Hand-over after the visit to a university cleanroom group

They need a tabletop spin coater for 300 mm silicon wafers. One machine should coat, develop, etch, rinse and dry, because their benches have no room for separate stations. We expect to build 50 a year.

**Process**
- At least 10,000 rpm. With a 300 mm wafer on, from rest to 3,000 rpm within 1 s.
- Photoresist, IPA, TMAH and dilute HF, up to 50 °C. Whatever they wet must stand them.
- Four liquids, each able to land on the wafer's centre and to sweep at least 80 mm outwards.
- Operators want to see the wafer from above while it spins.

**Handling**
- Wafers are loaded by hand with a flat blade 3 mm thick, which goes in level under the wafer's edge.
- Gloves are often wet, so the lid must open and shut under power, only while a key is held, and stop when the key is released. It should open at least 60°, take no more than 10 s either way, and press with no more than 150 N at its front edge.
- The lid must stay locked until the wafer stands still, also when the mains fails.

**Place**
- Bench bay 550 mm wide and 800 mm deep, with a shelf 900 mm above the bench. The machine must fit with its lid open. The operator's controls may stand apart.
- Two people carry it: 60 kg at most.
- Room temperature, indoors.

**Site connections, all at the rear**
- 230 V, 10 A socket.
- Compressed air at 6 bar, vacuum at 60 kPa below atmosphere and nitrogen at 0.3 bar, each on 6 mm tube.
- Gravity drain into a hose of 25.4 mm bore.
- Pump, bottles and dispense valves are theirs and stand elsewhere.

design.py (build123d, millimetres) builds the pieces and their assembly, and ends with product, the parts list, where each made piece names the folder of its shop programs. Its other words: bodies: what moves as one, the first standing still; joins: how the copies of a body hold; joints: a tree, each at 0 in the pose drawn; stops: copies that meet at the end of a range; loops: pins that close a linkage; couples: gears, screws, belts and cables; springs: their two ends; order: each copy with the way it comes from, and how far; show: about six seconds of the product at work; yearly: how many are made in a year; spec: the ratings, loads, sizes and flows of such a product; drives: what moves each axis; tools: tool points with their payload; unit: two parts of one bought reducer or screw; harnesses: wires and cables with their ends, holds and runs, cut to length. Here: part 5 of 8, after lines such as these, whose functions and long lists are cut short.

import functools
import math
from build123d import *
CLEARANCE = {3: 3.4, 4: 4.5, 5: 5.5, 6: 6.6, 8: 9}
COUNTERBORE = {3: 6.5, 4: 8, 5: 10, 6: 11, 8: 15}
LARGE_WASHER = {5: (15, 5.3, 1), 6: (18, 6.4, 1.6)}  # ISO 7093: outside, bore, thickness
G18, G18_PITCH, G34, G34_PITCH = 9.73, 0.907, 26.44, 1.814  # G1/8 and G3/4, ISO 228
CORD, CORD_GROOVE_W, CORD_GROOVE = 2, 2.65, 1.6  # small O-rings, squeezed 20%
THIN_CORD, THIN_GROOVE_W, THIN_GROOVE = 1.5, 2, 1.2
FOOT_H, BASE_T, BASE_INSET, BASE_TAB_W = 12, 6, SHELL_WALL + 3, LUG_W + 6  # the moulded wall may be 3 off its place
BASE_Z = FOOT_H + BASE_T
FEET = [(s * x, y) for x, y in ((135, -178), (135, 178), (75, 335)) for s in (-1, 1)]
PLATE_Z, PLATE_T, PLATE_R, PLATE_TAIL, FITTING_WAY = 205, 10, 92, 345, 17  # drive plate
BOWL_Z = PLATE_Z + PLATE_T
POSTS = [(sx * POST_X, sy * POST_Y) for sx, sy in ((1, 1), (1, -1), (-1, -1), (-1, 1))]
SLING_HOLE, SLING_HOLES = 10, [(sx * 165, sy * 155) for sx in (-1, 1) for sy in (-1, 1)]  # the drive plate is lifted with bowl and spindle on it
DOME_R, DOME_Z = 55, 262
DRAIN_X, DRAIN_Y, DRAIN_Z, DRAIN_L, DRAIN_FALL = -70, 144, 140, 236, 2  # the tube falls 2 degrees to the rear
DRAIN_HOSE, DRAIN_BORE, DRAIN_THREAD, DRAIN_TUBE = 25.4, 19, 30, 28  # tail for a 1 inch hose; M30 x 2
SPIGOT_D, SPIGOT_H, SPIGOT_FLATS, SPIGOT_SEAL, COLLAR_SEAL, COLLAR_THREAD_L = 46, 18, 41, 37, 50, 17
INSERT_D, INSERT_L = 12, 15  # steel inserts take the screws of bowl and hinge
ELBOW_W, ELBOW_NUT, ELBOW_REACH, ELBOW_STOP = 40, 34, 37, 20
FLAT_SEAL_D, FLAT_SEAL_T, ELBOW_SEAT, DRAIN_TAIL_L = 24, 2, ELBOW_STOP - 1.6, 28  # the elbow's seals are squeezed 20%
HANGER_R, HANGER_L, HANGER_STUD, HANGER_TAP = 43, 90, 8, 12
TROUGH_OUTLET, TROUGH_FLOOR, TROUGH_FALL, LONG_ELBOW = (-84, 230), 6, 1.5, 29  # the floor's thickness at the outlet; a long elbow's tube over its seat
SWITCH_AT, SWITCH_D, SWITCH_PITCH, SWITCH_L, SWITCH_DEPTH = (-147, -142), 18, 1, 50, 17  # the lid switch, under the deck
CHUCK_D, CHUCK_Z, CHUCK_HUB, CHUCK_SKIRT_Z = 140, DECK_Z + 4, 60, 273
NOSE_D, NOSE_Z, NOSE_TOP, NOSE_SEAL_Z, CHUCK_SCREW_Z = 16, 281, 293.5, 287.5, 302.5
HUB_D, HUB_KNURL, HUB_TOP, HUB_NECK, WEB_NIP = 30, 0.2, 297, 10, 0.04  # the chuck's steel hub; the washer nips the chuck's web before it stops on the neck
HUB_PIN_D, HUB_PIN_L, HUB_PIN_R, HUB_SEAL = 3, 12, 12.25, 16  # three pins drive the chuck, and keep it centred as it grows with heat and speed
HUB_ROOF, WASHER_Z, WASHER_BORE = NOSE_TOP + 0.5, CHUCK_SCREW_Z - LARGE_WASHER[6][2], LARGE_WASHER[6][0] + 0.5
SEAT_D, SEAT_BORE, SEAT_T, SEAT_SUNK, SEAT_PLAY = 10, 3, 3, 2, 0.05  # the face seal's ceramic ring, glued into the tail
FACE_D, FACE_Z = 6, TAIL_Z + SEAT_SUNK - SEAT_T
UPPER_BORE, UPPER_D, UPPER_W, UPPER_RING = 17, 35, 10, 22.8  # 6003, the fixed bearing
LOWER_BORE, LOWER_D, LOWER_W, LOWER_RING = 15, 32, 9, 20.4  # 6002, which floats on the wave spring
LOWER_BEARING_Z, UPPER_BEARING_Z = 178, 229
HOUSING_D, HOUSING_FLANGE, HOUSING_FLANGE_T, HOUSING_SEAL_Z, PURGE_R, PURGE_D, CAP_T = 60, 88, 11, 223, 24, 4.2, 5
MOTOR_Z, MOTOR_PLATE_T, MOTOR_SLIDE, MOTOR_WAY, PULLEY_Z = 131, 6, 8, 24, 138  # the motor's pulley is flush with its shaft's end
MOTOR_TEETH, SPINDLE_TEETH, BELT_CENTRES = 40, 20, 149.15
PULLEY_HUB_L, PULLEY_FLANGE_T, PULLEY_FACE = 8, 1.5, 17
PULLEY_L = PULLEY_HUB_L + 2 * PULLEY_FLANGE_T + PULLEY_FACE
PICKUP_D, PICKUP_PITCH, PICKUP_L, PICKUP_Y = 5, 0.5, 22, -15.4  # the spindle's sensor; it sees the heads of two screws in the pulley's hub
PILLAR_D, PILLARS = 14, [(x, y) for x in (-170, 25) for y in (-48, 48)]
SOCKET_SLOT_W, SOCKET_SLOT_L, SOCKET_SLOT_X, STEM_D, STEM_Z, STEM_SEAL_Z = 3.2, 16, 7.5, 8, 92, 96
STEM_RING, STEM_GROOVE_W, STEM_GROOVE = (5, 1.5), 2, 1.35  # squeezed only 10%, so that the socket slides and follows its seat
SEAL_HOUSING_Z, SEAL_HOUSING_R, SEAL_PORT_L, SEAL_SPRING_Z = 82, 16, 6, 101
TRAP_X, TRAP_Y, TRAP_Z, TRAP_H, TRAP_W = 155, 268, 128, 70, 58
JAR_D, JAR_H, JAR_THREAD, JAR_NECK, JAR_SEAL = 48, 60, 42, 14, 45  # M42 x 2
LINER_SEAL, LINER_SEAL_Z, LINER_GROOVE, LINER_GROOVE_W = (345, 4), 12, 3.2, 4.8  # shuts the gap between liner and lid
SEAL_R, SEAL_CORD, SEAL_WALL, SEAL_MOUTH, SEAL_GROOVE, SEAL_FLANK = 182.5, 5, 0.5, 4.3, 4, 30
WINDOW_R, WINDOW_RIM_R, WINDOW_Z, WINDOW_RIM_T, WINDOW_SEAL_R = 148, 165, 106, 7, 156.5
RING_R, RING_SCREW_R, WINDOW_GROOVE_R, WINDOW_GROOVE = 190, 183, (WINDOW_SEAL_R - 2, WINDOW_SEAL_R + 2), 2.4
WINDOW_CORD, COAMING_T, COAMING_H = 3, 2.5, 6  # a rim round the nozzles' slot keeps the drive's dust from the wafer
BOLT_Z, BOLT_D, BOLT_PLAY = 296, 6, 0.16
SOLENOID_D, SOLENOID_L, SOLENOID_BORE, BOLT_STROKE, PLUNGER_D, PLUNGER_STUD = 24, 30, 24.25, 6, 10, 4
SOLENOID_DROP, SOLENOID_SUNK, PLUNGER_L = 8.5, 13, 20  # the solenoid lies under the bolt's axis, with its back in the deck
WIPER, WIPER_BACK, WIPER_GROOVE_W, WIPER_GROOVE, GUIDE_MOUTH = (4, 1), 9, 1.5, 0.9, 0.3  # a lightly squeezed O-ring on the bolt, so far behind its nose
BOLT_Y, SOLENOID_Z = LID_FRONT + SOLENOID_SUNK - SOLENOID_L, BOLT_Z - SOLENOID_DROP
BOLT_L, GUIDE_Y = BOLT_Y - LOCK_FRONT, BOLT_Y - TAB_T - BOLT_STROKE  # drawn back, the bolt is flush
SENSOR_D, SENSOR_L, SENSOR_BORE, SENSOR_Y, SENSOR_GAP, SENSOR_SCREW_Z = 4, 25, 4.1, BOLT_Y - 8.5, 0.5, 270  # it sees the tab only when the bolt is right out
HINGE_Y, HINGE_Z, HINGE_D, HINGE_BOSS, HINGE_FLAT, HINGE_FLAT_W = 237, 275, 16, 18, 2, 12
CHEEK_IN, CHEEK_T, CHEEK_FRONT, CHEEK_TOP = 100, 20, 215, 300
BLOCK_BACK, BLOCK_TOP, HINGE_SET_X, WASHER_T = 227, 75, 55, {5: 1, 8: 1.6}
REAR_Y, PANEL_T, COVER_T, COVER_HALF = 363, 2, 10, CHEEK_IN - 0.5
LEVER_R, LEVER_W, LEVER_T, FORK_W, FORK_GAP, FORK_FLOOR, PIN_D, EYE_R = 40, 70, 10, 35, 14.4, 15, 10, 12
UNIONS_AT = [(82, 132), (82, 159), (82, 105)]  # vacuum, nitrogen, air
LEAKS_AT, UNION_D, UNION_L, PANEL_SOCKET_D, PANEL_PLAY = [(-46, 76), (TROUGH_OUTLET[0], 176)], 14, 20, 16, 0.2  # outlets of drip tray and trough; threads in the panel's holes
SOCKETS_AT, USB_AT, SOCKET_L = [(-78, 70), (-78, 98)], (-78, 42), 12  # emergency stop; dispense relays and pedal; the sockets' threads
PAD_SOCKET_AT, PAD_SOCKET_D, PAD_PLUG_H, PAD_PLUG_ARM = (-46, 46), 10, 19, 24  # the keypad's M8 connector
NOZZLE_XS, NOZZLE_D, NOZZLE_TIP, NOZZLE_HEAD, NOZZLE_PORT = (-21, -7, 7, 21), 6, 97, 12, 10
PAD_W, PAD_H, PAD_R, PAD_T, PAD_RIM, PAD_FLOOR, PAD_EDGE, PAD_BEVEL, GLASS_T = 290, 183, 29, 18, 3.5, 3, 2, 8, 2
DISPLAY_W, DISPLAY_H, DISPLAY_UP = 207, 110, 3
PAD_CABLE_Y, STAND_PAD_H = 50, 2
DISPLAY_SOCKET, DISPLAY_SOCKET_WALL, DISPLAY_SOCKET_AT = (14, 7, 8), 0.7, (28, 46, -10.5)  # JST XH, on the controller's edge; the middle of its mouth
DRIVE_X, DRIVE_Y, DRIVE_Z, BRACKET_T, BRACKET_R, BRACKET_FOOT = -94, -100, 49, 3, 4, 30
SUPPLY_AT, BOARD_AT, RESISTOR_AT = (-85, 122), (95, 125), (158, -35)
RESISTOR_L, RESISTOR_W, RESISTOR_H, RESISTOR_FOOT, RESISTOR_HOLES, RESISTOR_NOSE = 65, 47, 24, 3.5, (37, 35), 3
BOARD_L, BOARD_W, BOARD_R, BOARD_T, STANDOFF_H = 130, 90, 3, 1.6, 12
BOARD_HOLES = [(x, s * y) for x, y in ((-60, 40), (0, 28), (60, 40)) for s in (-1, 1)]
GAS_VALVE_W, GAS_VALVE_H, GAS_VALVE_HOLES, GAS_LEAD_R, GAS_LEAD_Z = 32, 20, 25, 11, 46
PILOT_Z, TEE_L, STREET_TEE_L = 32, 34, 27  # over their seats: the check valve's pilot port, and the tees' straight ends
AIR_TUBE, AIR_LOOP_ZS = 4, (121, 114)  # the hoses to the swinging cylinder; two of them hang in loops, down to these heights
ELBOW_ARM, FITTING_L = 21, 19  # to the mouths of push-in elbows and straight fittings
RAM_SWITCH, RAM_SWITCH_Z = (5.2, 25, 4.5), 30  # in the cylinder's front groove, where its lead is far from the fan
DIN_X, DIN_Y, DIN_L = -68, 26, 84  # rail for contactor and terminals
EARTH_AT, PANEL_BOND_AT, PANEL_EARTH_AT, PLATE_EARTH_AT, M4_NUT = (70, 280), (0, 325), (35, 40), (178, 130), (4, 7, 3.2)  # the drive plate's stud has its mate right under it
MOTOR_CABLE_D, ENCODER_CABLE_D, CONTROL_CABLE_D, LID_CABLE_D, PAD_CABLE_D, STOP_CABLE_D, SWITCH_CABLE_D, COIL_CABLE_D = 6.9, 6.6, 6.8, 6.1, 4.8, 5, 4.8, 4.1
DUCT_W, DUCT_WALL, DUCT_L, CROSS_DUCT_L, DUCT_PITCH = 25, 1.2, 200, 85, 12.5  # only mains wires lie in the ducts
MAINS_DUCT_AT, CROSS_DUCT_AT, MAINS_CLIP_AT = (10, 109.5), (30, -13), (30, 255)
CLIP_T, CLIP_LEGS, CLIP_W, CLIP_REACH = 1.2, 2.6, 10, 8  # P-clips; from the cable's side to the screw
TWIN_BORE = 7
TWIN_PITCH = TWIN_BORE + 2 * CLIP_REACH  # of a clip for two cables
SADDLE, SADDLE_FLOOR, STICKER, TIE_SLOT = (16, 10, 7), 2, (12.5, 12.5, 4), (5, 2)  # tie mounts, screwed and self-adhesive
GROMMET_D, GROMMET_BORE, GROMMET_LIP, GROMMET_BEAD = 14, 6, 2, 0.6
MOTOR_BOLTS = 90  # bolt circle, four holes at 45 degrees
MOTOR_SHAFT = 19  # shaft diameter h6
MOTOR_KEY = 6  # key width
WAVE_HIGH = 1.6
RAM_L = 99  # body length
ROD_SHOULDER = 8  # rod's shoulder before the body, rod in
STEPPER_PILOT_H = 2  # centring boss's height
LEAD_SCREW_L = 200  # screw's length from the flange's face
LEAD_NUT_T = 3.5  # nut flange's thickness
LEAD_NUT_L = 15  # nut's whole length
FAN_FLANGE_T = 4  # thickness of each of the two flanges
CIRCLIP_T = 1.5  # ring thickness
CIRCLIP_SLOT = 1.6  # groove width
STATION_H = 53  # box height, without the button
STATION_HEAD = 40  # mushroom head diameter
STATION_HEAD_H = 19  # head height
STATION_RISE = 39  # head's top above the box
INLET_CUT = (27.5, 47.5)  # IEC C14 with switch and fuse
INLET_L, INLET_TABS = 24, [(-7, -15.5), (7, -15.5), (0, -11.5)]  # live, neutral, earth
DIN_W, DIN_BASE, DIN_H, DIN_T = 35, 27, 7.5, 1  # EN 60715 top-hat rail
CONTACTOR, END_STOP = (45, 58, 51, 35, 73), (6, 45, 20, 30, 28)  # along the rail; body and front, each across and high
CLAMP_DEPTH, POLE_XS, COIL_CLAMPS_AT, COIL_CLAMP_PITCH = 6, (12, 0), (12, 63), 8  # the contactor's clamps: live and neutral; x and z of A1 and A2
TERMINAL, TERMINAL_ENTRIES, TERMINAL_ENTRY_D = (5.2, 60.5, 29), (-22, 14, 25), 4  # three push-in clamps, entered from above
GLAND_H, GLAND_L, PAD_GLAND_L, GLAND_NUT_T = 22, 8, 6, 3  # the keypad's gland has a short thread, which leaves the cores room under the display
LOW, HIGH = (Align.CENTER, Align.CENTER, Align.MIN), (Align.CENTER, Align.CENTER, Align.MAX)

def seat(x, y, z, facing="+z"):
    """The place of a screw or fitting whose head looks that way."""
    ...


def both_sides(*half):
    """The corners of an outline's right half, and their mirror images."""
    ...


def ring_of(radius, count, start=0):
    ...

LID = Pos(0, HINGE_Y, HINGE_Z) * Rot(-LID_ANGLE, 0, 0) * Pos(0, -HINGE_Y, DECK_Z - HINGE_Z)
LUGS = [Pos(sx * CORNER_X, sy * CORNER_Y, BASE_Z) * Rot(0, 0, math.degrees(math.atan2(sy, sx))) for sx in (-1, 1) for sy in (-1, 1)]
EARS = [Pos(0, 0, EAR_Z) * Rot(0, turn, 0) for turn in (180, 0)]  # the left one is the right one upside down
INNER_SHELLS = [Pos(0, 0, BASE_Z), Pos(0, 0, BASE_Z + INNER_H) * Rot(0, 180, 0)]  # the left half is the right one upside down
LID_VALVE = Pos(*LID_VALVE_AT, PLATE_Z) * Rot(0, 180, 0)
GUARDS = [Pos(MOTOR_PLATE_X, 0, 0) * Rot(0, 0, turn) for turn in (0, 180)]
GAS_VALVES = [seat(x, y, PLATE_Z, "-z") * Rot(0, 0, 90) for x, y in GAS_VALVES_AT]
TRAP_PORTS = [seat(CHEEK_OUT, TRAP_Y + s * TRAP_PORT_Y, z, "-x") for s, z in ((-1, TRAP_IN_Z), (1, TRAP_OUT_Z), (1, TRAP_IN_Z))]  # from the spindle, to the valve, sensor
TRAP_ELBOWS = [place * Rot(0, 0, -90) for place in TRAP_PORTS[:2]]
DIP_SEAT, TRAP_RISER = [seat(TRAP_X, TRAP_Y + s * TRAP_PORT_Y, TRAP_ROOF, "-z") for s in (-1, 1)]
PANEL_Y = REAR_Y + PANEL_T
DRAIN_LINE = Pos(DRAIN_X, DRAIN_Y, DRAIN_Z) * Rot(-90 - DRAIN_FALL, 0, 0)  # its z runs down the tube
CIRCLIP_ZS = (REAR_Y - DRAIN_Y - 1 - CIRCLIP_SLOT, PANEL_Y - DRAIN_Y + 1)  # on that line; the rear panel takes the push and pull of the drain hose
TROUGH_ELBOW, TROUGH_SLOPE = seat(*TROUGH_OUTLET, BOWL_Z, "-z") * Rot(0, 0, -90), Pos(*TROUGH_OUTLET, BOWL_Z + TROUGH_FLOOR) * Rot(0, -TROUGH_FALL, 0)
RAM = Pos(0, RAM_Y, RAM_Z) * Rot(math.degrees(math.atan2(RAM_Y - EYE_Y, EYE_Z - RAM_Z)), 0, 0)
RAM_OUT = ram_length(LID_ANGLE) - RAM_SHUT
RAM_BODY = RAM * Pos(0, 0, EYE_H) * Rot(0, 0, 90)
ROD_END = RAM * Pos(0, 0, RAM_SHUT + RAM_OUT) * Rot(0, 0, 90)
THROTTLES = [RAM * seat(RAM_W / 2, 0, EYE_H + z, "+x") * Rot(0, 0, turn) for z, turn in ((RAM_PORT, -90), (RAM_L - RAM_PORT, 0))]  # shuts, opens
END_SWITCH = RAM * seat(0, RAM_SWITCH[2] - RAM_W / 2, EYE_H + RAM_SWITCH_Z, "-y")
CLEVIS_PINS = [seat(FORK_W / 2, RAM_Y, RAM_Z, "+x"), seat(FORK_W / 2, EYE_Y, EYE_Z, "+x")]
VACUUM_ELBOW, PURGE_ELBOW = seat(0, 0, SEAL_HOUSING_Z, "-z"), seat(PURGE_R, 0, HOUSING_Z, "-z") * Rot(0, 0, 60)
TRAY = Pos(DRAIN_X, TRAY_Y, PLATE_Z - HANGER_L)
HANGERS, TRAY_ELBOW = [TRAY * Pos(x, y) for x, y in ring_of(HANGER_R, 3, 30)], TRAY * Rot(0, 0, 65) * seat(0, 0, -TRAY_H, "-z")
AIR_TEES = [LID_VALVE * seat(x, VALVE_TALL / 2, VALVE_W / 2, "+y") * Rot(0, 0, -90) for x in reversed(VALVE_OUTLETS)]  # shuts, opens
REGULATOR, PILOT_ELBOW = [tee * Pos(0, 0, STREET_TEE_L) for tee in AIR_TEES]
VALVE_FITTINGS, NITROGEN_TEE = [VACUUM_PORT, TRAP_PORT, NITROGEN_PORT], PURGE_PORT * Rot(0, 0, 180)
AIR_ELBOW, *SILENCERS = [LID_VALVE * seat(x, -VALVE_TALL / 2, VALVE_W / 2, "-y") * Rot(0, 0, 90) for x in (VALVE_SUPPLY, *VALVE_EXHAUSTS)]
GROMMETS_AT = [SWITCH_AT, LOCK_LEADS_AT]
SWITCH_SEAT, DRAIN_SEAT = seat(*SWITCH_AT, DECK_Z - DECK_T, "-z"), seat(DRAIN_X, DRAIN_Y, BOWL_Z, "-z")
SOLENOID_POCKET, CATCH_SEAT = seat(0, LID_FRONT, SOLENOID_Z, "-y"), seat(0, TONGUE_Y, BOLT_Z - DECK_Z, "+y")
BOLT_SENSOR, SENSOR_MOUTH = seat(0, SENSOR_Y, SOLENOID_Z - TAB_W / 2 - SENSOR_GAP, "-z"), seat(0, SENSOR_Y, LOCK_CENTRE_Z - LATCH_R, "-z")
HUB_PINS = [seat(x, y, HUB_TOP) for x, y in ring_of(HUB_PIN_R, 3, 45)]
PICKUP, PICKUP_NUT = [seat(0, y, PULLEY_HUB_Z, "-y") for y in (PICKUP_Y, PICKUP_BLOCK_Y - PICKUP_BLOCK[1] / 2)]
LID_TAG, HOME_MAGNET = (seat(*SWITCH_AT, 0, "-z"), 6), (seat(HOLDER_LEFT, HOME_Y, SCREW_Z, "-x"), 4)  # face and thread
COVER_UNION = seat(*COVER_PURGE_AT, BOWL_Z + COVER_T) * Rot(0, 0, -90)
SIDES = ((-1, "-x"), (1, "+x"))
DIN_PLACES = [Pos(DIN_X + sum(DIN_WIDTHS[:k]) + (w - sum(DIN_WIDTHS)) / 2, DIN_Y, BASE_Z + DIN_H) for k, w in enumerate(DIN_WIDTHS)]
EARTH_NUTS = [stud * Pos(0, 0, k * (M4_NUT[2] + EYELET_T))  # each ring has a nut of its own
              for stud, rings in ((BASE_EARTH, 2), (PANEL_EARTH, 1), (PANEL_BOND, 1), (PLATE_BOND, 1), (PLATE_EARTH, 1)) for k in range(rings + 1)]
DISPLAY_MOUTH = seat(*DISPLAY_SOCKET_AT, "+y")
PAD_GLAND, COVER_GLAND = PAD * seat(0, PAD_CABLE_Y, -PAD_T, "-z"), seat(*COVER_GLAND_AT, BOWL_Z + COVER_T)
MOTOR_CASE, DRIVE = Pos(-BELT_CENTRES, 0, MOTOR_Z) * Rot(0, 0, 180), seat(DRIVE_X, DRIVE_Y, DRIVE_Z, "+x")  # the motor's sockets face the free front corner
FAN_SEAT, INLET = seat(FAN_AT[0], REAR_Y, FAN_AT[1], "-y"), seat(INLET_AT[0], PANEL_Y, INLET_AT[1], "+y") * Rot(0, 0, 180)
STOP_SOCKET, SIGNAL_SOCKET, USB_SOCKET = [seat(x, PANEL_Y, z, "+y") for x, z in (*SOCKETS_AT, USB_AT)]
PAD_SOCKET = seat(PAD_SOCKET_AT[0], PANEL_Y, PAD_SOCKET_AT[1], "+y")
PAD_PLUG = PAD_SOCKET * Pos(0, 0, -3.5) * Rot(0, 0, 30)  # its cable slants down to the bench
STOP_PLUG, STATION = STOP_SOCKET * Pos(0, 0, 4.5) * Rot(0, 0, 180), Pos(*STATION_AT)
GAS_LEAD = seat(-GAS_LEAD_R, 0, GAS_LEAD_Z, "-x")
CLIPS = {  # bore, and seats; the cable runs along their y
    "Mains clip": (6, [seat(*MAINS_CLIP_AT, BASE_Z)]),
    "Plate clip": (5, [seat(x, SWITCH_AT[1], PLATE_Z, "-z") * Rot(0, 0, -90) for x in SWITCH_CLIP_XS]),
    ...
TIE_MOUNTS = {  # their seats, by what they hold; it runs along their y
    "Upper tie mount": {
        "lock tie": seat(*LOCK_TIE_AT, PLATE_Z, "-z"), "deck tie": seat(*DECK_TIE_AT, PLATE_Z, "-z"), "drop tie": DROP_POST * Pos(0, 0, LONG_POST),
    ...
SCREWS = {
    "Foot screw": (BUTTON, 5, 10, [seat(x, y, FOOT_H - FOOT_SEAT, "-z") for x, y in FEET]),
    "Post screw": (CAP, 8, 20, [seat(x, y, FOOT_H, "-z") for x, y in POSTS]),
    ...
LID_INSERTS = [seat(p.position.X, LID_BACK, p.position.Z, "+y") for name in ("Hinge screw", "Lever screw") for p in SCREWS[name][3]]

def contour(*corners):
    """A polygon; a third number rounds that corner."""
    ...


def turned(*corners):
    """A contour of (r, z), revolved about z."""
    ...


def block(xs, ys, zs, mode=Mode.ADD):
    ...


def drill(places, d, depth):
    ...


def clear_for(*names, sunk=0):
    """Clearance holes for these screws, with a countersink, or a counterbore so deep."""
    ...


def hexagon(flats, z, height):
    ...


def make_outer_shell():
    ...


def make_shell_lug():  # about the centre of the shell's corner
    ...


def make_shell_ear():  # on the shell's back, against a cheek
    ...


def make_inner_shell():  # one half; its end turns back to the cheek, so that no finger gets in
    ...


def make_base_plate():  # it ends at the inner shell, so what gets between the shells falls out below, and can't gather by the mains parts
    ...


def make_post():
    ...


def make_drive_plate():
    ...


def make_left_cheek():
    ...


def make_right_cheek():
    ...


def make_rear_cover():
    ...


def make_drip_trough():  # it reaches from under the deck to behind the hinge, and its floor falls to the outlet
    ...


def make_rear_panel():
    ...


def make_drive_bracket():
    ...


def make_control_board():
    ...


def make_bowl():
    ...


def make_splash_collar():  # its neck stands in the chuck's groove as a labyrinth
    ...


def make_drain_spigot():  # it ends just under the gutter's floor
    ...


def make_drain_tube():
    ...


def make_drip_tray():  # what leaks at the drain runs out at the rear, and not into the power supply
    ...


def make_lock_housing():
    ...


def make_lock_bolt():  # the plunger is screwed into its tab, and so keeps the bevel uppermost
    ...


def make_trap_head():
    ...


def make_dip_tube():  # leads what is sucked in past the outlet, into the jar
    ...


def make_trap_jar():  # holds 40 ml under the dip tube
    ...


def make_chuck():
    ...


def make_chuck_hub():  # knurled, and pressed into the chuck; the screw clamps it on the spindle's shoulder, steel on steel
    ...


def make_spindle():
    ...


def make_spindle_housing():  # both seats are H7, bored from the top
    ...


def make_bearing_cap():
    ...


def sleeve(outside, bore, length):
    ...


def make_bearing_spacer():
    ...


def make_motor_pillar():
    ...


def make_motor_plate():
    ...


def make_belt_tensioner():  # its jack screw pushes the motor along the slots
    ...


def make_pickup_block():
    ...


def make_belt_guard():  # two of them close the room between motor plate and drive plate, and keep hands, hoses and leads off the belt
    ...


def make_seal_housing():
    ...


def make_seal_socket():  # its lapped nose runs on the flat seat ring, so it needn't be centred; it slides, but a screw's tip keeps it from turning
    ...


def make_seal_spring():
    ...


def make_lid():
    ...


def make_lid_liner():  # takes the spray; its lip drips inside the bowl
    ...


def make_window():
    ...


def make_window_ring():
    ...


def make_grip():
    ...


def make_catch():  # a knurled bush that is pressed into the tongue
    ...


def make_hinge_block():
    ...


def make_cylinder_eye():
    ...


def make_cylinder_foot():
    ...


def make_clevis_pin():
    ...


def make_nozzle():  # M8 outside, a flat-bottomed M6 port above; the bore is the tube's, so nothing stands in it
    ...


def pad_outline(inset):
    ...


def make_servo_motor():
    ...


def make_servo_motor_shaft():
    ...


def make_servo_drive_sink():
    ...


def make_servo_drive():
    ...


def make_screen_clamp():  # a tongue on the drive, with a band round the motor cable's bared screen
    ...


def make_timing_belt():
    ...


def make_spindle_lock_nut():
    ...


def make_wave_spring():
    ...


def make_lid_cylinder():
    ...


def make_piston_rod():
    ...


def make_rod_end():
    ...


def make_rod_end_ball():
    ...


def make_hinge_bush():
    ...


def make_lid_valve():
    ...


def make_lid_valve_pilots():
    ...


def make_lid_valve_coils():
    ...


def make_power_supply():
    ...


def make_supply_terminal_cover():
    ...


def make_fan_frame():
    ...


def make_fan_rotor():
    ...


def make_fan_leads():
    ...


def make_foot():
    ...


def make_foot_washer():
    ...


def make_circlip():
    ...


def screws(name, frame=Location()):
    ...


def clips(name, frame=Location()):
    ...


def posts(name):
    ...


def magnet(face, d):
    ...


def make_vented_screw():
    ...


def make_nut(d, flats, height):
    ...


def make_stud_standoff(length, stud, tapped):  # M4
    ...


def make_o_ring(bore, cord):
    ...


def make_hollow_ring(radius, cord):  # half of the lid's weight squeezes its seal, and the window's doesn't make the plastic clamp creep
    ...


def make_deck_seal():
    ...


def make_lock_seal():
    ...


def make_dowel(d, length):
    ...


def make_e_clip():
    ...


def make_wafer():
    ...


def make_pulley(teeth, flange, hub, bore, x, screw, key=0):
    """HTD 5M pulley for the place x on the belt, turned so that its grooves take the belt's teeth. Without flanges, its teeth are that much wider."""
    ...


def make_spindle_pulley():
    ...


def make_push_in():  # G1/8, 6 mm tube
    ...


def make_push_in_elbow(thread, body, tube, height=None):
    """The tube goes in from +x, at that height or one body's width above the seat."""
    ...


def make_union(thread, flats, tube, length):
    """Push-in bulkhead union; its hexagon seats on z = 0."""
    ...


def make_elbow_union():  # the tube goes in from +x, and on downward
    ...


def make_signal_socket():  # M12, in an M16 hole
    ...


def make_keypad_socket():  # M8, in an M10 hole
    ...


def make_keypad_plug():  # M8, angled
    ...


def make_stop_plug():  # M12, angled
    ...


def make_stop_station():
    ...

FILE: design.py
def make_stop_button():
    r, under = STATION_HEAD / 2, STATION_RISE - STATION_HEAD_H
    return turned((0, -10), (11, -10), (11, 0), (14.75, 0), (14.75, 11, 1), (9, 11), (9, under), (r, under, 1.5), (r, STATION_RISE, 9), (0, STATION_RISE))


def make_usb_socket():  # type C, in an M16 hole
    with BuildPart() as socket:
        add(turned((0, -SOCKET_L), (8, -SOCKET_L), (8, 0), (10, 0), (10, 3, 1), (0, 3)))
        with BuildSketch(Plane.XY.offset(3)):
            SlotOverall(8.4, 2.6)
            Rectangle(6.7, 0.7, mode=Mode.SUBTRACT)
        extrude(amount=-6.2, mode=Mode.SUBTRACT)
    return socket.part


def make_mains_inlet():
    w, h = INLET_CUT
    with BuildPart() as inlet:
        with BuildSketch():
            RectangleRounded(w + 3.5, h + 4, 2)
        extrude(amount=3)
        Box(w - 0.3, h - 0.3, INLET_L, align=HIGH)
        block((-w / 2 - 0.5, w / 2 + 0.5), (-4, 4), (-PANEL_T - 2, -PANEL_T))  # snaps
        block((-12, 12), (-21.5, -5.5), (-14, 3), Mode.SUBTRACT)
        for x, y in INLET_TABS:
            block((x - 1, x + 1), (y - 2, y + 2), (-32, 0))  # pins and their tabs
        block((-12, 12), (-3, 3.5), (3, 4))  # fuse drawer
        block((-10, 10), (8, 21), (3, 6.5))  # rocker
    return inlet.part


@functools.cache
def make_gas_valve():
    with BuildPart() as valve:
        Box(GAS_VALVE_W, GAS_VALVE_W, GAS_VALVE_H, align=LOW)
        Cylinder(9, GAS_VALVE_H + 32, align=LOW)  # coil; the vacuum valve's third port vents through its core
        with Locations(GAS_LEAD):
            Cylinder(3, 4, align=HIGH)  # its leads are potted in
        drill([seat(s * GAS_VALVE_W / 2, 0, GAS_VALVE_H / 2, way) for s, way in SIDES], G18, 8)
        drill([Pos(0, s * GAS_VALVE_HOLES / 2, GAS_VALVE_H) for s in (-1, 1)], CLEARANCE[3], GAS_VALVE_H)
    return valve.part


def make_mains_rail():
    half = [(DIN_BASE / 2, 0), (DIN_BASE / 2, DIN_H - DIN_T), (DIN_W / 2, DIN_H - DIN_T), (DIN_W / 2, DIN_H), (DIN_BASE / 2 - DIN_T, DIN_H), (DIN_BASE / 2 - DIN_T, DIN_T)]
    section = contour(*both_sides(*half))
    with BuildPart() as rail:
        extrude(Pos(DIN_X, DIN_Y, BASE_Z) * (Plane.YZ * section), DIN_L / 2, both=True)
        clear_for("Mains rail screw")
    return rail.part


def rail_body(width, across, high):
    """Its lips take the rail's flanges, whose face is z = 0."""
    block((-width / 2, width / 2), (-across / 2, across / 2), (-5.5, high))
    block((-width / 2, width / 2), (1.5 - DIN_W / 2, DIN_W / 2 - 1.5), (-5.5, 0), Mode.SUBTRACT)
    block((-width / 2, width / 2), (-DIN_W / 2, DIN_W / 2), (-DIN_T, 0), Mode.SUBTRACT)


@functools.cache
def make_rail_device(width, across, high, front_across, front_high):
    with BuildPart() as device:
        rail_body(width, across, high)
        Box(width, front_across, front_high, align=LOW)
        with Locations(*[(0, s * across / 2, high / 2) for s in (-1, 1)]):
            Box(width - 2.4, 2 * CLAMP_DEPTH, 8, mode=Mode.SUBTRACT)
    return device.part


def make_contactor():
    (x, z), body = COIL_CLAMPS_AT, make_rail_device(*CONTACTOR)
    with BuildPart() as contactor:
        add(body)
        drill([seat(x + s * COIL_CLAMP_PITCH / 2, CONTACTOR[3] / 2, z, "+y") for s in (-1, 1)], TERMINAL_ENTRY_D, 8)
    return contactor.part


@functools.cache
def make_rail_terminal():
    with BuildPart() as terminal:
        rail_body(*TERMINAL)
        drill([Pos(0, y, TERMINAL[2]) for y in TERMINAL_ENTRIES], TERMINAL_ENTRY_D, 10)
    return terminal.part


def make_gland(cable, thread):  # drawn tight on its cable
    with BuildPart() as gland:
        add(hexagon(15, 0, 3.5))
        add(turned((0, -thread), (5.2, -thread), (6, 0.8 - thread), (6, 5.5), (8.35, 5.5), (8.35, 17), (6, GLAND_H), (0, GLAND_H)))
        drill([Pos(0, 0, GLAND_H)], cable, GLAND_H)
        drill([Pos(0, 0, GLAND_H - CLIP_W)], 8, GLAND_H + thread)  # behind its seal
    return gland.part


def make_regulator():  # an elbow with a knob
    with BuildPart() as regulator:
        add(make_push_in_elbow(G18, 13, AIR_TUBE))
        add(turned((0, 19.5), (7.5, 19.5), (7.5, 27), (3, 27), (3, 29), (6, 29), (6, 35, 1), (0, 35)))
    return regulator.part


def make_check_valve():  # it keeps the air in its end of the cylinder, until the other end's line has pressure
    with BuildPart() as valve:
        add(make_push_in_elbow(G18, 13, AIR_TUBE))
        add(hexagon(12, 19.5, 6))
        with Locations((0, 0, PILOT_Z)):
            Cylinder(6.5, 13)
            Cylinder(2.5, 9, align=LOW)  # vents it by hand
        with Locations(seat(0, 0, PILOT_Z, "+x")):
            Cylinder(5.5, ELBOW_ARM, align=LOW)
        drill([seat(ELBOW_ARM, 0, PILOT_Z, "+x")], AIR_TUBE + 0.2, 14)
    return valve.part


def make_tee(branch):
    with BuildPart() as tee:
        add(make_push_in_elbow(G18, 13, branch))
        with Locations((0, 0, TEE_L)):
            Cylinder(6, 15, align=HIGH)
        drill([Pos(0, 0, TEE_L)], 6.2, 14)
        drill([Pos(0, 0, TEE_L)], 4.5, TEE_L)
    return tee.part


@functools.cache
def make_street_tee():
    with BuildPart() as tee:
        add(make_push_in_elbow(G18, 13, AIR_TUBE))
        add(hexagon(14, STREET_TEE_L, -7.5))
        drill([Pos(0, 0, STREET_TEE_L)], G18, 6)
        drill([Pos(0, 0, STREET_TEE_L)], 4, STREET_TEE_L)
    return tee.part


def make_end_switch():
    with BuildPart() as switch:
        Box(*RAM_SWITCH, align=LOW)
        Box(RAM_SWITCH[0] + 1, RAM_SWITCH[1], 2.2, align=LOW)  # ribs that snap under the groove's lips
        add(Pos(0, -RAM_SWITCH[1] / 3) * hexagon(1.5, RAM_SWITCH[2], -1.5), mode=Mode.SUBTRACT)  # its clamping screw
    return switch.part


@functools.cache
def make_silencer():
    with BuildPart() as silencer:
        add(turned((0, -5), (G18 / 2, -5), (G18 / 2, 0), (5.5, 4), (4, 18, 1), (0, 18)))
        add(hexagon(12, 0, 4))
        drill([Pos(0, 0, 14)], 5.5, 19)
    return silencer.part


def make_brake_resistor():
    with BuildPart() as resistor:
        Box(RESISTOR_W, RESISTOR_L, RESISTOR_FOOT, align=LOW)
        Box(27, RESISTOR_L, RESISTOR_H, align=LOW)
        with Locations((0, 0, RESISTOR_H)):
            with GridLocations(4.5, 1, 5, 1):
                Box(2, RESISTOR_L, 5, mode=Mode.SUBTRACT)  # fins
        with Locations(seat(0, -RESISTOR_L / 2, RESISTOR_H / 2, "-y")):
            Cylinder(4, RESISTOR_NOSE, align=LOW)  # both leads are potted in here
        with GridLocations(*RESISTOR_HOLES, 2, 2):
            Cylinder(2.2, RESISTOR_FOOT, align=LOW, mode=Mode.SUBTRACT)
    return resistor.part

@functools.cache
def make_duct(length):  # slotted, with its cover on; it runs along y
    with BuildPart() as duct:
        Box(DUCT_W, length, DUCT_W, align=LOW)
        with Locations((0, 0, DUCT_W / 2)):
            Box(DUCT_W - 2 * DUCT_WALL, length, DUCT_W - 2 * DUCT_WALL, mode=Mode.SUBTRACT)
            with GridLocations(1, DUCT_PITCH, 1, int(length // DUCT_PITCH)):
                Box(DUCT_W, 6, DUCT_W - 7, mode=Mode.SUBTRACT)
    return duct.part


@functools.cache
def make_p_clip(d):  # the cable runs along y
    r, screw = d / 2 + CLIP_T, d / 2 + CLIP_REACH
    with BuildPart() as clip:
        with BuildSketch(Plane.XZ):
            Rectangle(screw + CLIP_W / 2, CLIP_LEGS, align=Align.MIN)  # both legs
            with Locations((0, r)):
                Circle(r)
                Circle(d / 2, mode=Mode.SUBTRACT)
        extrude(amount=CLIP_W / 2, both=True)
        fillet(clip.edges().filter_by(Axis.Z).group_by(Axis.X)[-1], 0.4 * CLIP_W)
        drill([Pos(screw, 0, r)], 4.4, r)
    return clip.part


@functools.cache
def make_twin_clip():
    half = make_p_clip(TWIN_BORE)
    with BuildPart() as clip:
        add(half)
        mirror(about=Plane.YZ.offset(TWIN_PITCH / 2))
    return clip.part


@functools.cache
def make_tie_mount(size, screwed):  # the bundle runs along y, and the tie goes under its bridge
    with BuildPart() as mount:
        Box(*size, align=LOW)
        fillet(mount.edges().filter_by(Axis.Z), 2)
        with Locations((0, 0, size[2] - 1)):
            Box(size[0], *TIE_SLOT, align=HIGH, mode=Mode.SUBTRACT)
        if screwed:
            drill([Pos(0, 0, size[2])], COUNTERBORE[4], size[2] - SADDLE_FLOOR)
            drill([Pos(0, 0, size[2])], CLEARANCE[4], size[2])
    return mount.part


@functools.cache
def make_grommet():
    bore, hole, rim, lip = GROMMET_BORE / 2, SLING_HOLE / 2, GROMMET_D / 2, GROMMET_LIP
    return turned((bore, -lip), (hole - 0.5, -lip), (hole + GROMMET_BEAD, 0), (hole, 0), (hole, PLATE_T), (rim, PLATE_T), (rim, PLATE_T + lip, 1), (bore, PLATE_T + lip, 1))


def make_vacuum_sensor():
    with BuildPart() as sensor:
        add(turned((1.5, -6), (G18 / 2, -6), (G18 / 2, 0), (6.5, 0), (6.5, 34, 2), (0, 34), (0, 0), (1.5, 0)))
        add(hexagon(14, 0, 6))
    return sensor.part


def make_lock_solenoid():
    with BuildPart() as solenoid:
        Cylinder(SOLENOID_D / 2, SOLENOID_L, align=HIGH)
        drill([Pos()], PLUNGER_D + 0.1, PLUNGER_L)
    return solenoid.part


def make_lock_plunger():
    with BuildPart() as plunger:
        Cylinder(PLUNGER_D / 2, PLUNGER_L, align=HIGH)
        Cylinder(1.5, PLUNGER_STUD, align=LOW)  # M3
    return plunger.part


def make_drain_elbow():
    with BuildPart() as elbow:
        Box(ELBOW_W, ELBOW_W, ELBOW_W)
        fillet(elbow.edges().filter_by(Axis.X).group_by(Axis.Z)[0].sort_by(Axis.Y)[0], 15)
        mouths = [Rot(turn, 0, 0) * Pos(0, 0, ELBOW_REACH) for turn in (0, -90 - DRAIN_FALL)]
        for mouth in mouths:
            add(mouth * hexagon(ELBOW_NUT, 0, ELBOW_W / 2 - 1 - ELBOW_REACH))  # swivel nuts
        drill(mouths, G34, ELBOW_REACH - ELBOW_SEAT)
        drill(mouths[:1], DRAIN_BORE + 1, ELBOW_REACH + DRAIN_BORE / 2 + 0.5)
        drill(mouths[1:], DRAIN_BORE, ELBOW_REACH)
    return elbow.part


def make_touch_glass():
    outline = pad_outline(PAD_RIM + 0.2)
    with BuildPart() as glass:
        with BuildSketch():
            add(outline)
            with Locations((0, DISPLAY_UP)):
                Rectangle(DISPLAY_W, DISPLAY_H, mode=Mode.SUBTRACT)
        extrude(amount=-GLASS_T)
    return glass.part


def make_display():
    with BuildPart() as display:
        with Locations((0, DISPLAY_UP, -GLASS_T)):
            Box(DISPLAY_W, DISPLAY_H, GLASS_T, align=LOW)
            Box(DISPLAY_W + 12, DISPLAY_H + 16, 5, align=HIGH)
            Box(80, 70, 9, align=HIGH)  # its controller
        with Locations(DISPLAY_MOUTH):
            Box(*DISPLAY_SOCKET, align=HIGH)
            Box(*[size - 2 * DISPLAY_SOCKET_WALL for size in DISPLAY_SOCKET], align=HIGH, mode=Mode.SUBTRACT)
    return display.part


# ======== Assembly ========

if __name__ == "__main__":
    post, lug, pillar, guard, nozzle, clevis_pin, clip = make_post(), make_shell_lug(), make_motor_pillar(), make_belt_guard(), make_nozzle(), make_clevis_pin(), make_e_clip()
    foot, foot_washer, bush, inner_shell, circlip = make_foot(), make_foot_washer(), make_hinge_bush(), make_inner_shell(), make_circlip()
    ear, solenoid = make_shell_ear(), seat(0, BOLT_Y, SOLENOID_Z, "-y")
    stand_pad = turned((0, -STAND_PAD_H), (4.2, -STAND_PAD_H), (5, 0), (0, 0))
    tube_nut = turned((1.6, -NOZZLE_PORT), (2.4, -NOZZLE_PORT), (2.4, 3.5 - NOZZLE_PORT), (3, 3.5 - NOZZLE_PORT), (3, 1), (5, 1), (5, 8), (1.6, 8))
    motor, saddle = Pos(-BELT_CENTRES, 0, MOTOR_Z), make_tie_mount(SADDLE, screwed=True)
    supply, lock = Pos(*SUPPLY_AT, BASE_Z), seat(0, BOLT_Y, BOLT_Z, "-y")
    nut_seat = (LEAD_SCREW_L + STEPPER_PILOT_H + LEAD_NUT_L) / 2 - 1.5 - LEAD_NUT_T
    socket_nut = seat(0, 0, -PANEL_T, "-z") * make_nut(PANEL_SOCKET_D, 19, 3)
    assembly = Compound(children=[
        Location() * make_base_plate(),  # Base plate-1
        *[Pos(x, y, FOOT_H) * foot for x, y in FEET],  # Foot
        *[Pos(x, y, FOOT_H) * foot_washer for x, y in FEET],  # Foot washer
        *screws("Foot screw"),  # Foot screw
        *[Pos(x, y, BASE_Z) * Rot(0, 0, 180 * (x < 0)) * post for x, y in POSTS],  # Post
        *screws("Post screw"),  # Post screw
        Location() * make_drive_plate(),  # Drive plate-1
        *screws("Plate screw"),  # Plate screw
        *[place * inner_shell for place in INNER_SHELLS],  # Inner shell
        *screws("Inner shell screw"),  # Inner shell screw
        Location() * make_outer_shell(),  # Outer shell-1
        *[place * lug for place in LUGS],  # Shell lug
        *[place * ear for place in EARS],  # Shell ear
        *[place * seat(0, 0, 0, "-z") * sleeve(*LARGE_WASHER[5]) for place in SCREWS["Shell screw"][3]],  # Shell washer
        *screws("Shell screw"),  # Shell screw

        Location() * make_bowl(),  # Bowl-1
        Location() * make_deck_seal(),  # Deck seal-1
        *[place * seat(0, 0, -PLATE_T, "-z") * sleeve(INSERT_D, 8, INSERT_L) for place in SCREWS["Bowl screw"][3]],  # Bowl insert
        *screws("Bowl screw"),  # Bowl screw
        Pos(0, 0, DOME_Z) * make_splash_collar(),  # Splash collar-1
        Pos(0, 0, DOME_Z + CORD_GROOVE / 2) * make_o_ring(COLLAR_SEAL, CORD),  # Collar O-ring-1
        Pos(DRAIN_X, DRAIN_Y, BOWL_Z) * make_drain_spigot(),  # Drain spigot-1
        Pos(DRAIN_X, DRAIN_Y, BOWL_Z - CORD_GROOVE / 2) * make_o_ring(SPIGOT_SEAL, CORD),  # Drain O-ring-1
        Pos(DRAIN_X, DRAIN_Y, DRAIN_Z) * make_drain_elbow(),  # Drain elbow-1
        DRAIN_LINE * Pos(0, 0, ELBOW_STOP) * make_drain_tube(),  # Drain tube-1
        *[line * Pos(0, 0, (ELBOW_SEAT + ELBOW_STOP - FLAT_SEAL_T) / 2) * sleeve(FLAT_SEAL_D, DRAIN_BORE, FLAT_SEAL_T) for line in (Pos(DRAIN_X, DRAIN_Y, DRAIN_Z), DRAIN_LINE)],  # Elbow seal
        *[DRAIN_LINE * Pos(0, 0, z + (CIRCLIP_SLOT - CIRCLIP_T) / 2) * circlip for z in CIRCLIP_ZS],  # Drain circlip
        *[place * make_stud_standoff(HANGER_L, HANGER_STUD, HANGER_TAP) for place in HANGERS],  # Tray hanger
        TRAY * make_drip_tray(),  # Drip tray-1
        *screws("Tray screw"),  # Tray screw
        TRAY_ELBOW * make_push_in_elbow(G18, 13, 6),  # Tray elbow-1
        SWITCH_SEAT * Pos(0, 0, -SWITCH_DEPTH) * make_dowel(SWITCH_D, SWITCH_L),  # Lid switch-1
        SWITCH_SEAT * make_nut(SWITCH_D, 24, 4),  # Lid switch nut-1
        Location() * make_lock_housing(),  # Lock housing-1
        Pos(0, -THIN_GROOVE / 2) * make_lock_seal(),  # Lock seal-1
        *screws("Lock housing screw"),  # Lock housing screw
        solenoid * make_lock_solenoid(),  # Lock solenoid-1
        solenoid * make_lock_plunger(),  # Lock plunger-1
        lock * make_lock_bolt(),  # Lock bolt-1
        lock * Pos(0, 0, BOLT_L - WIPER_BACK) * make_o_ring(*WIPER),  # Bolt O-ring-1
        BOLT_SENSOR * make_dowel(SENSOR_D, SENSOR_L),  # Bolt sensor-1
        *screws("Bolt sensor screw"),  # Bolt sensor screw

        Pos(0, 0, CHUCK_Z) * make_wafer(),  # Wafer-1
        Pos(0, 0, CHUCK_Z) * make_chuck(),  # Chuck-1
        Location() * make_chuck_hub(),  # Chuck hub-1
        *[place * Pos(0, 0, -HUB_PIN_L / 2) * make_dowel(HUB_PIN_D, HUB_PIN_L) for place in HUB_PINS],  # Hub pin
        Pos(0, 0, HUB_TOP - THIN_GROOVE / 2) * make_o_ring(HUB_SEAL, THIN_CORD),  # Hub O-ring-1
        Pos(0, 0, WASHER_Z) * sleeve(*LARGE_WASHER[6]),  # Chuck washer-1
        Pos(0, 0, CHUCK_SCREW_Z) * make_vented_screw(),  # Chuck screw-1
        Pos(0, 0, NOSE_SEAL_Z) * make_o_ring(12.5, 2),  # Nose O-ring-1
        Location() * make_spindle(),  # Spindle-1
        Pos(0, 0, FACE_Z) * sleeve(SEAT_D, SEAT_BORE, SEAT_T),  # Seal seat ring-1
        Pos(0, 0, UPPER_BEARING_Z) * sleeve(UPPER_RING, UPPER_BORE, UPPER_W),  # Upper bearing inner ring-1
        Pos(0, 0, UPPER_BEARING_Z) * sleeve(UPPER_D, UPPER_RING + 0.4, UPPER_W),  # Upper bearing outer ring-1
        Pos(0, 0, LOWER_BEARING_Z) * sleeve(LOWER_RING, LOWER_BORE, LOWER_W),  # Lower bearing inner ring-1
        Pos(0, 0, LOWER_BEARING_Z) * sleeve(LOWER_D, LOWER_RING + 0.4, LOWER_W),  # Lower bearing outer ring-1
        Pos(0, 0, LOWER_BEARING_Z + LOWER_W) * make_bearing_spacer(),  # Bearing spacer-1
        Pos(0, 0, LOWER_BEARING_Z - WAVE_HIGH) * make_wave_spring(),  # Wave spring-1
        seat(0, 0, LOWER_BEARING_Z, "-z") * make_spindle_lock_nut(),  # Spindle lock nut-1
        Location() * make_spindle_housing(),  # Spindle housing-1
        Pos(0, 0, HOUSING_SEAL_Z) * make_o_ring(56, 2.5),  # Housing O-ring-1
        *screws("Housing screw"),  # Housing screw
        Location() * make_bearing_cap(),  # Bearing cap-1
        *screws("Bearing cap screw"),  # Bearing cap screw
        PURGE_ELBOW * make_push_in_elbow(5, 10, 6),  # Purge elbow-1
        *[Pos(x, y, MOTOR_Z + MOTOR_PLATE_T) * pillar for x, y in PILLARS],  # Motor pillar
        *screws("Pillar screw"),  # Pillar screw
        Location() * make_motor_plate(),  # Motor plate-1
        *screws("Motor plate screw"),  # Motor plate screw
        MOTOR_CASE * make_servo_motor(),  # Servo motor-1
        motor * make_servo_motor_shaft(),  # Servo motor shaft-1
        *screws("Motor screw"),  # Motor screw
        *[motor * Pos(x, y, MOTOR_PLATE_T) * sleeve(10, 5.3, WASHER_T[5]) for x, y in ring_of(MOTOR_BOLTS / 2, 4, 45)],  # Motor washer
        *[motor * Pos(x, y, MOTOR_PLATE_T + WASHER_T[5]) * make_nut(5, 8, 4.7) for x, y in ring_of(MOTOR_BOLTS / 2, 4, 45)],  # Motor nut
        Pos(-BELT_CENTRES, 0, PULLEY_Z) * make_pulley(MOTOR_TEETH, 0, 40, MOTOR_SHAFT, 0, 5, MOTOR_KEY),  # Motor pulley-1
        *screws("Motor pulley screw"),  # Motor pulley screw
        Pos(0, 0, PULLEY_Z) * make_spindle_pulley(),  # Spindle pulley-1
        *screws("Spindle pulley screw"),  # Spindle pulley screw
        *screws("Flag screw"),  # Flag screw
        Location() * make_pickup_block(),  # Pickup block-1
        *screws("Pickup block screw"),  # Pickup block screw
        PICKUP * make_dowel(PICKUP_D, PICKUP_L),  # Spindle sensor-1
        PICKUP_NUT * make_nut(PICKUP_D, 7, 2.5),  # Spindle sensor nut-1
        Pos(-BELT_CENTRES, 0, PULLEY_Z + (PULLEY_L + PULLEY_HUB_L) / 2) * make_timing_belt(),  # Timing belt-1
        Location() * make_belt_tensioner(),  # Belt tensioner-1
        *screws("Tensioner screw"),  # Tensioner screw
        *screws("Jack screw"),  # Jack screw
        *[place * guard for place in GUARDS],  # Belt guard
        *screws("Guard screw"),  # Guard screw
        Location() * make_seal_housing(),  # Seal housing-1
        *screws("Seal housing screw"),  # Seal housing screw
        Location() * make_seal_socket(),  # Seal socket-1
        Pos(0, 0, STEM_SEAL_Z) * make_o_ring(*STEM_RING),  # Socket O-ring-1
        Pos(0, 0, SEAL_SPRING_Z) * make_seal_spring(),  # Seal spring-1
        *screws("Socket screw"),  # Socket screw
        VACUUM_ELBOW * make_push_in_elbow(G18, 13, 6),  # Vacuum elbow-1

        Location() * make_trap_head(),  # Trap head-1
        *screws("Trap screw"),  # Trap screw
        Pos(TRAP_X, TRAP_Y, TRAP_Z) * make_trap_jar(),  # Trap jar-1
        Pos(TRAP_X, TRAP_Y, TRAP_Z - CORD_GROOVE / 2) * make_o_ring(JAR_SEAL, CORD),  # Jar O-ring-1
        DIP_SEAT * make_dip_tube(),  # Dip tube-1
        *[place * make_push_in_elbow(G18, 13, 6, LONG_ELBOW) for place in TRAP_ELBOWS],  # Trap fitting
        TRAP_PORTS[2] * make_vacuum_sensor(),  # Vacuum sensor-1
        GAS_VALVES[0] * make_gas_valve(),  # Vacuum valve-1
        GAS_VALVES[1] * make_gas_valve(),  # Nitrogen valve-1
        LID_VALVE * make_lid_valve(),  # Lid valve-1
        LID_VALVE * make_lid_valve_pilots(),  # Lid valve pilots-1
        LID_VALVE * make_lid_valve_coils(),  # Lid valve coils-1
        *screws("Valve screw"),  # Valve screw
        *[place * make_push_in() for place in VALVE_FITTINGS],  # Valve fitting
        AIR_ELBOW * make_push_in_elbow(G18, 13, 6),  # Air elbow-1
        *[place * make_street_tee() for place in AIR_TEES],  # Air tee
        REGULATOR * make_regulator(),  # Closing regulator-1
        PILOT_ELBOW * make_push_in_elbow(G18, 13, AIR_TUBE),  # Pilot elbow-1
        NITROGEN_TEE * make_tee(3),  # Nitrogen tee-1
        *[place * make_silencer() for place in SILENCERS],  # Silencer

        Location() * make_drive_bracket(),  # Drive bracket-1
        *screws("Bracket screw"),  # Bracket screw
        DRIVE * make_servo_drive_sink(),  # Servo drive sink-1
        DRIVE * make_servo_drive(),  # Servo drive-1
        DRIVE * make_screen_clamp(),  # Screen clamp-1
        *screws("Servo drive screw"),  # Servo drive screw
        *[place * seat(0, 0, -3 - BRACKET_T, "-z") * make_nut(*M4_NUT) for place in SCREWS["Servo drive screw"][3]],  # Servo drive nut
        supply * make_power_supply(),  # Power supply-1
        supply * make_supply_terminal_cover(),  # Supply terminal cover-1
        *screws("Supply screw"),  # Supply screw
        *[Pos(BOARD_AT[0] + x, BOARD_AT[1] + y, BASE_Z) * make_nut(3, 5.5, STANDOFF_H) for x, y in BOARD_HOLES],  # Standoff
        *screws("Standoff screw"),  # Standoff screw
        Pos(*BOARD_AT, BASE_Z + STANDOFF_H) * make_control_board(),  # Control board-1
        *screws("Board screw"),  # Board screw
        Location() * make_mains_rail(),  # Mains rail-1
        *screws("Mains rail screw"),  # Mains rail screw
        DIN_PLACES[1] * make_contactor(),  # Contactor-1
        *[place * make_rail_terminal() for place in DIN_PLACES[2:4]],  # Rail terminal
        DIN_PLACES[4] * make_rail_terminal(),  # Earth terminal-1
        *[DIN_PLACES[k] * make_rail_device(*END_STOP) for k in (0, -1)],  # End stop
        *screws("Earth stud"),  # Earth stud
        *screws("Plate earth stud"),  # Plate earth stud
        *[place * make_nut(*M4_NUT) for place in EARTH_NUTS],  # Earth nut
        PAD_GLAND * make_gland(PAD_CABLE_D, PAD_GLAND_L),  # Cable gland-1
        COVER_GLAND * make_gland(LID_CABLE_D, GLAND_L),  # Cover gland-1
        *[Pos(*at, PLATE_Z) * make_grommet() for at in GROMMETS_AT],  # Grommet
        Pos(*RESISTOR_AT, BASE_Z) * make_brake_resistor(),  # Brake resistor-1
        *screws("Resistor screw"),  # Resistor screw
        Pos(*MAINS_DUCT_AT, BASE_Z) * make_duct(DUCT_L),  # Wiring duct-1
        Pos(*CROSS_DUCT_AT, BASE_Z) * Rot(0, 0, 90) * make_duct(CROSS_DUCT_L),  # Cross duct-1
        *posts("Long cable post"),  # Long cable post
        *posts("Short cable post"),  # Short cable post
        *clips("Mains clip"),  # Mains clip
        *screws("Mains clip screw"),  # Mains clip screw
        *clips("Control clip"),  # Control clip
        *screws("Control clip screw"),  # Control clip screw
        *clips("Plate clip"),  # Plate clip
        *screws("Plate clip screw"),  # Plate clip screw
        *[place * make_twin_clip() for place in CLIPS["Motor clip"][1]],  # Motor clip
        *screws("Motor clip screw"),  # Motor clip screw
        *clips("Screen clip"),  # Screen clip
        *screws("Screen clip screw"),  # Screen clip screw
        *clips("Loom clip"),  # Loom clip
        *clips("Cheek clip"),  # Cheek clip
        TIE_MOUNTS["Cheek tie mount"]["hose tie"] * saddle,  # Cheek tie mount-1
        *screws("Cheek clip screw"),  # Cheek clip screw
        *[place * saddle for place in TIE_MOUNTS["Upper tie mount"].values()],  # Upper tie mount
        *screws("Upper tie screw"),  # Upper tie screw
        *[place * saddle for place in TIE_MOUNTS["Lower tie mount"].values()],  # Lower tie mount
        *screws("Lower tie screw"),  # Lower tie screw
        *[place * make_tie_mount(STICKER, screwed=False) for place in TIE_MOUNTS["Adhesive tie mount"].values()],  # Adhesive tie mount

        Location() * make_left_cheek(),  # Left cheek-1
        Location() * make_right_cheek(),  # Right cheek-1
        *screws("Cheek foot screw"),  # Cheek foot screw
        *screws("Cheek side screw"),  # Cheek side screw
        *[seat(-s * CHEEK_IN, HINGE_Y, HINGE_Z, way) * bush for s, way in SIDES],  # Hinge bush
        Location() * make_rear_cover(),  # Rear cover-1
        *screws("Rear cover screw"),  # Rear cover screw
        Location() * make_drip_trough(),  # Drip trough-1
        *screws("Trough screw"),  # Trough screw
        TROUGH_ELBOW * make_push_in_elbow(G18, 13, 6, LONG_ELBOW),  # Trough elbow-1
        COVER_UNION * make_elbow_union(),  # Purge union-1
        Location() * make_rear_panel(),  # Rear panel-1
        *screws("Rear panel screw"),  # Rear panel screw
        FAN_SEAT * make_fan_frame(),  # Fan frame-1
        FAN_SEAT * make_fan_rotor(),  # Fan rotor-1

        FAN_SEAT * make_fan_leads(),  # Fan leads-1
        *screws("Fan screw"),  # Fan screw
        *[place * seat(0, 0, -PANEL_T - FAN_FLANGE_T, "-z") * make_nut(*M4_NUT) for place in SCREWS["Fan screw"][3]],  # Fan nut
        INLET * make_mains_inlet(),  # Mains inlet-1
        *[seat(x, PANEL_Y, z, "+y") * make_union(UNION_D, 17, 6, UNION_L) for x, z in UNIONS_AT],  # Gas union
        *[seat(x, REAR_Y, z, "-y") * make_nut(UNION_D, 17, 4) for x, z in UNIONS_AT],  # Gas union nut
        *[seat(x, PANEL_Y, z, "+y") * make_union(UNION_D, 17, 6, UNION_L) for x, z in LEAKS_AT],  # Leak union
        *[seat(x, REAR_Y, z, "-y") * make_nut(UNION_D, 17, 4) for x, z in LEAKS_AT],  # Leak union nut
        STOP_SOCKET * make_signal_socket(),  # Stop socket-1
        STOP_SOCKET * socket_nut,  # Stop socket nut-1
        SIGNAL_SOCKET * make_signal_socket(),  # Signal socket-1
        SIGNAL_SOCKET * socket_nut,  # Signal socket nut-1
        USB_SOCKET * make_usb_socket(),  # USB socket-1
        USB_SOCKET * socket_nut,  # USB socket nut-1
        PAD_SOCKET * make_keypad_socket(),  # Keypad socket-1
        PAD_SOCKET * seat(0, 0, -PANEL_T, "-z") * make_nut(PAD_SOCKET_D, 12, 2.5),  # Keypad socket nut-1
        PAD_PLUG * make_keypad_plug(),  # Keypad plug-1
        STOP_PLUG * make_stop_plug(),  # Stop plug-1
        STATION * make_stop_station(),  # Stop station-1
        STATION * Pos(0, 0, STATION_H) * make_stop_button(),  # Stop button-1

        Location() * make_cylinder_foot(),  # Cylinder foot-1
        *screws("Cylinder foot screw"),  # Cylinder foot screw
        RAM * make_cylinder_eye(),  # Cylinder eye-1
        *screws("Cylinder eye screw", RAM),  # Cylinder eye screw
        RAM_BODY * make_lid_cylinder(),  # Lid cylinder-1
        THROTTLES[0] * make_check_valve(),  # Closing throttle-1
        THROTTLES[1] * make_check_valve(),  # Throttle-1
        END_SWITCH * make_end_switch(),  # Cylinder switch-1
        RAM_BODY * Pos(0, 0, RAM_OUT) * make_piston_rod(),  # Piston rod-1
        RAM_BODY * Pos(0, 0, RAM_L + ROD_SHOULDER + RAM_OUT) * make_nut(10, 16, 5),  # Rod nut-1
        ROD_END * make_rod_end(),  # Rod end-1
        ROD_END * make_rod_end_ball(),  # Rod end ball-1
        *[place * clevis_pin for place in CLEVIS_PINS],  # Clevis pin
        *[place * Pos(0, 0, -FORK_W - 1.15) * clip for place in CLEVIS_PINS],  # Pin clip

        LID * make_lid(),  # Lid-1
        LID * make_lid_liner(),  # Lid liner-1
        LID * Pos(0, 0, LINER_SEAL_Z) * make_o_ring(*LINER_SEAL),  # Liner O-ring-1
        LID * Pos(0, 0, SEAL_GROOVE - SEAL_CORD / 2) * make_hollow_ring(SEAL_R, SEAL_CORD),  # Lid seal-1
        LID * magnet(*LID_TAG),  # Lid tag-1
        LID * Pos(0, 0, WINDOW_Z) * make_window(),  # Window-1
        LID * Pos(0, 0, WINDOW_Z - WINDOW_GROOVE / 2) * make_hollow_ring(WINDOW_SEAL_R, WINDOW_CORD),  # Window O-ring-1
        LID * make_window_ring(),  # Window ring-1
        *screws("Window screw", LID),  # Window screw
        LID * make_grip(),  # Grip-1
        *screws("Grip screw", LID),  # Grip screw
        LID * CATCH_SEAT * make_catch(),  # Catch-1
        *[LID * place * Pos(0, 0, -INSERT_L) * sleeve(INSERT_D, 8, INSERT_L) for place in LID_INSERTS],  # Lid insert
        LID * make_hinge_block(),  # Hinge block-1
        *[LID * place * Pos(0, 0, -WASHER_T[8]) * sleeve(16, 8.4, WASHER_T[8]) for place in SCREWS["Hinge screw"][3]],  # Hinge washer
        *screws("Hinge screw", LID),  # Hinge screw
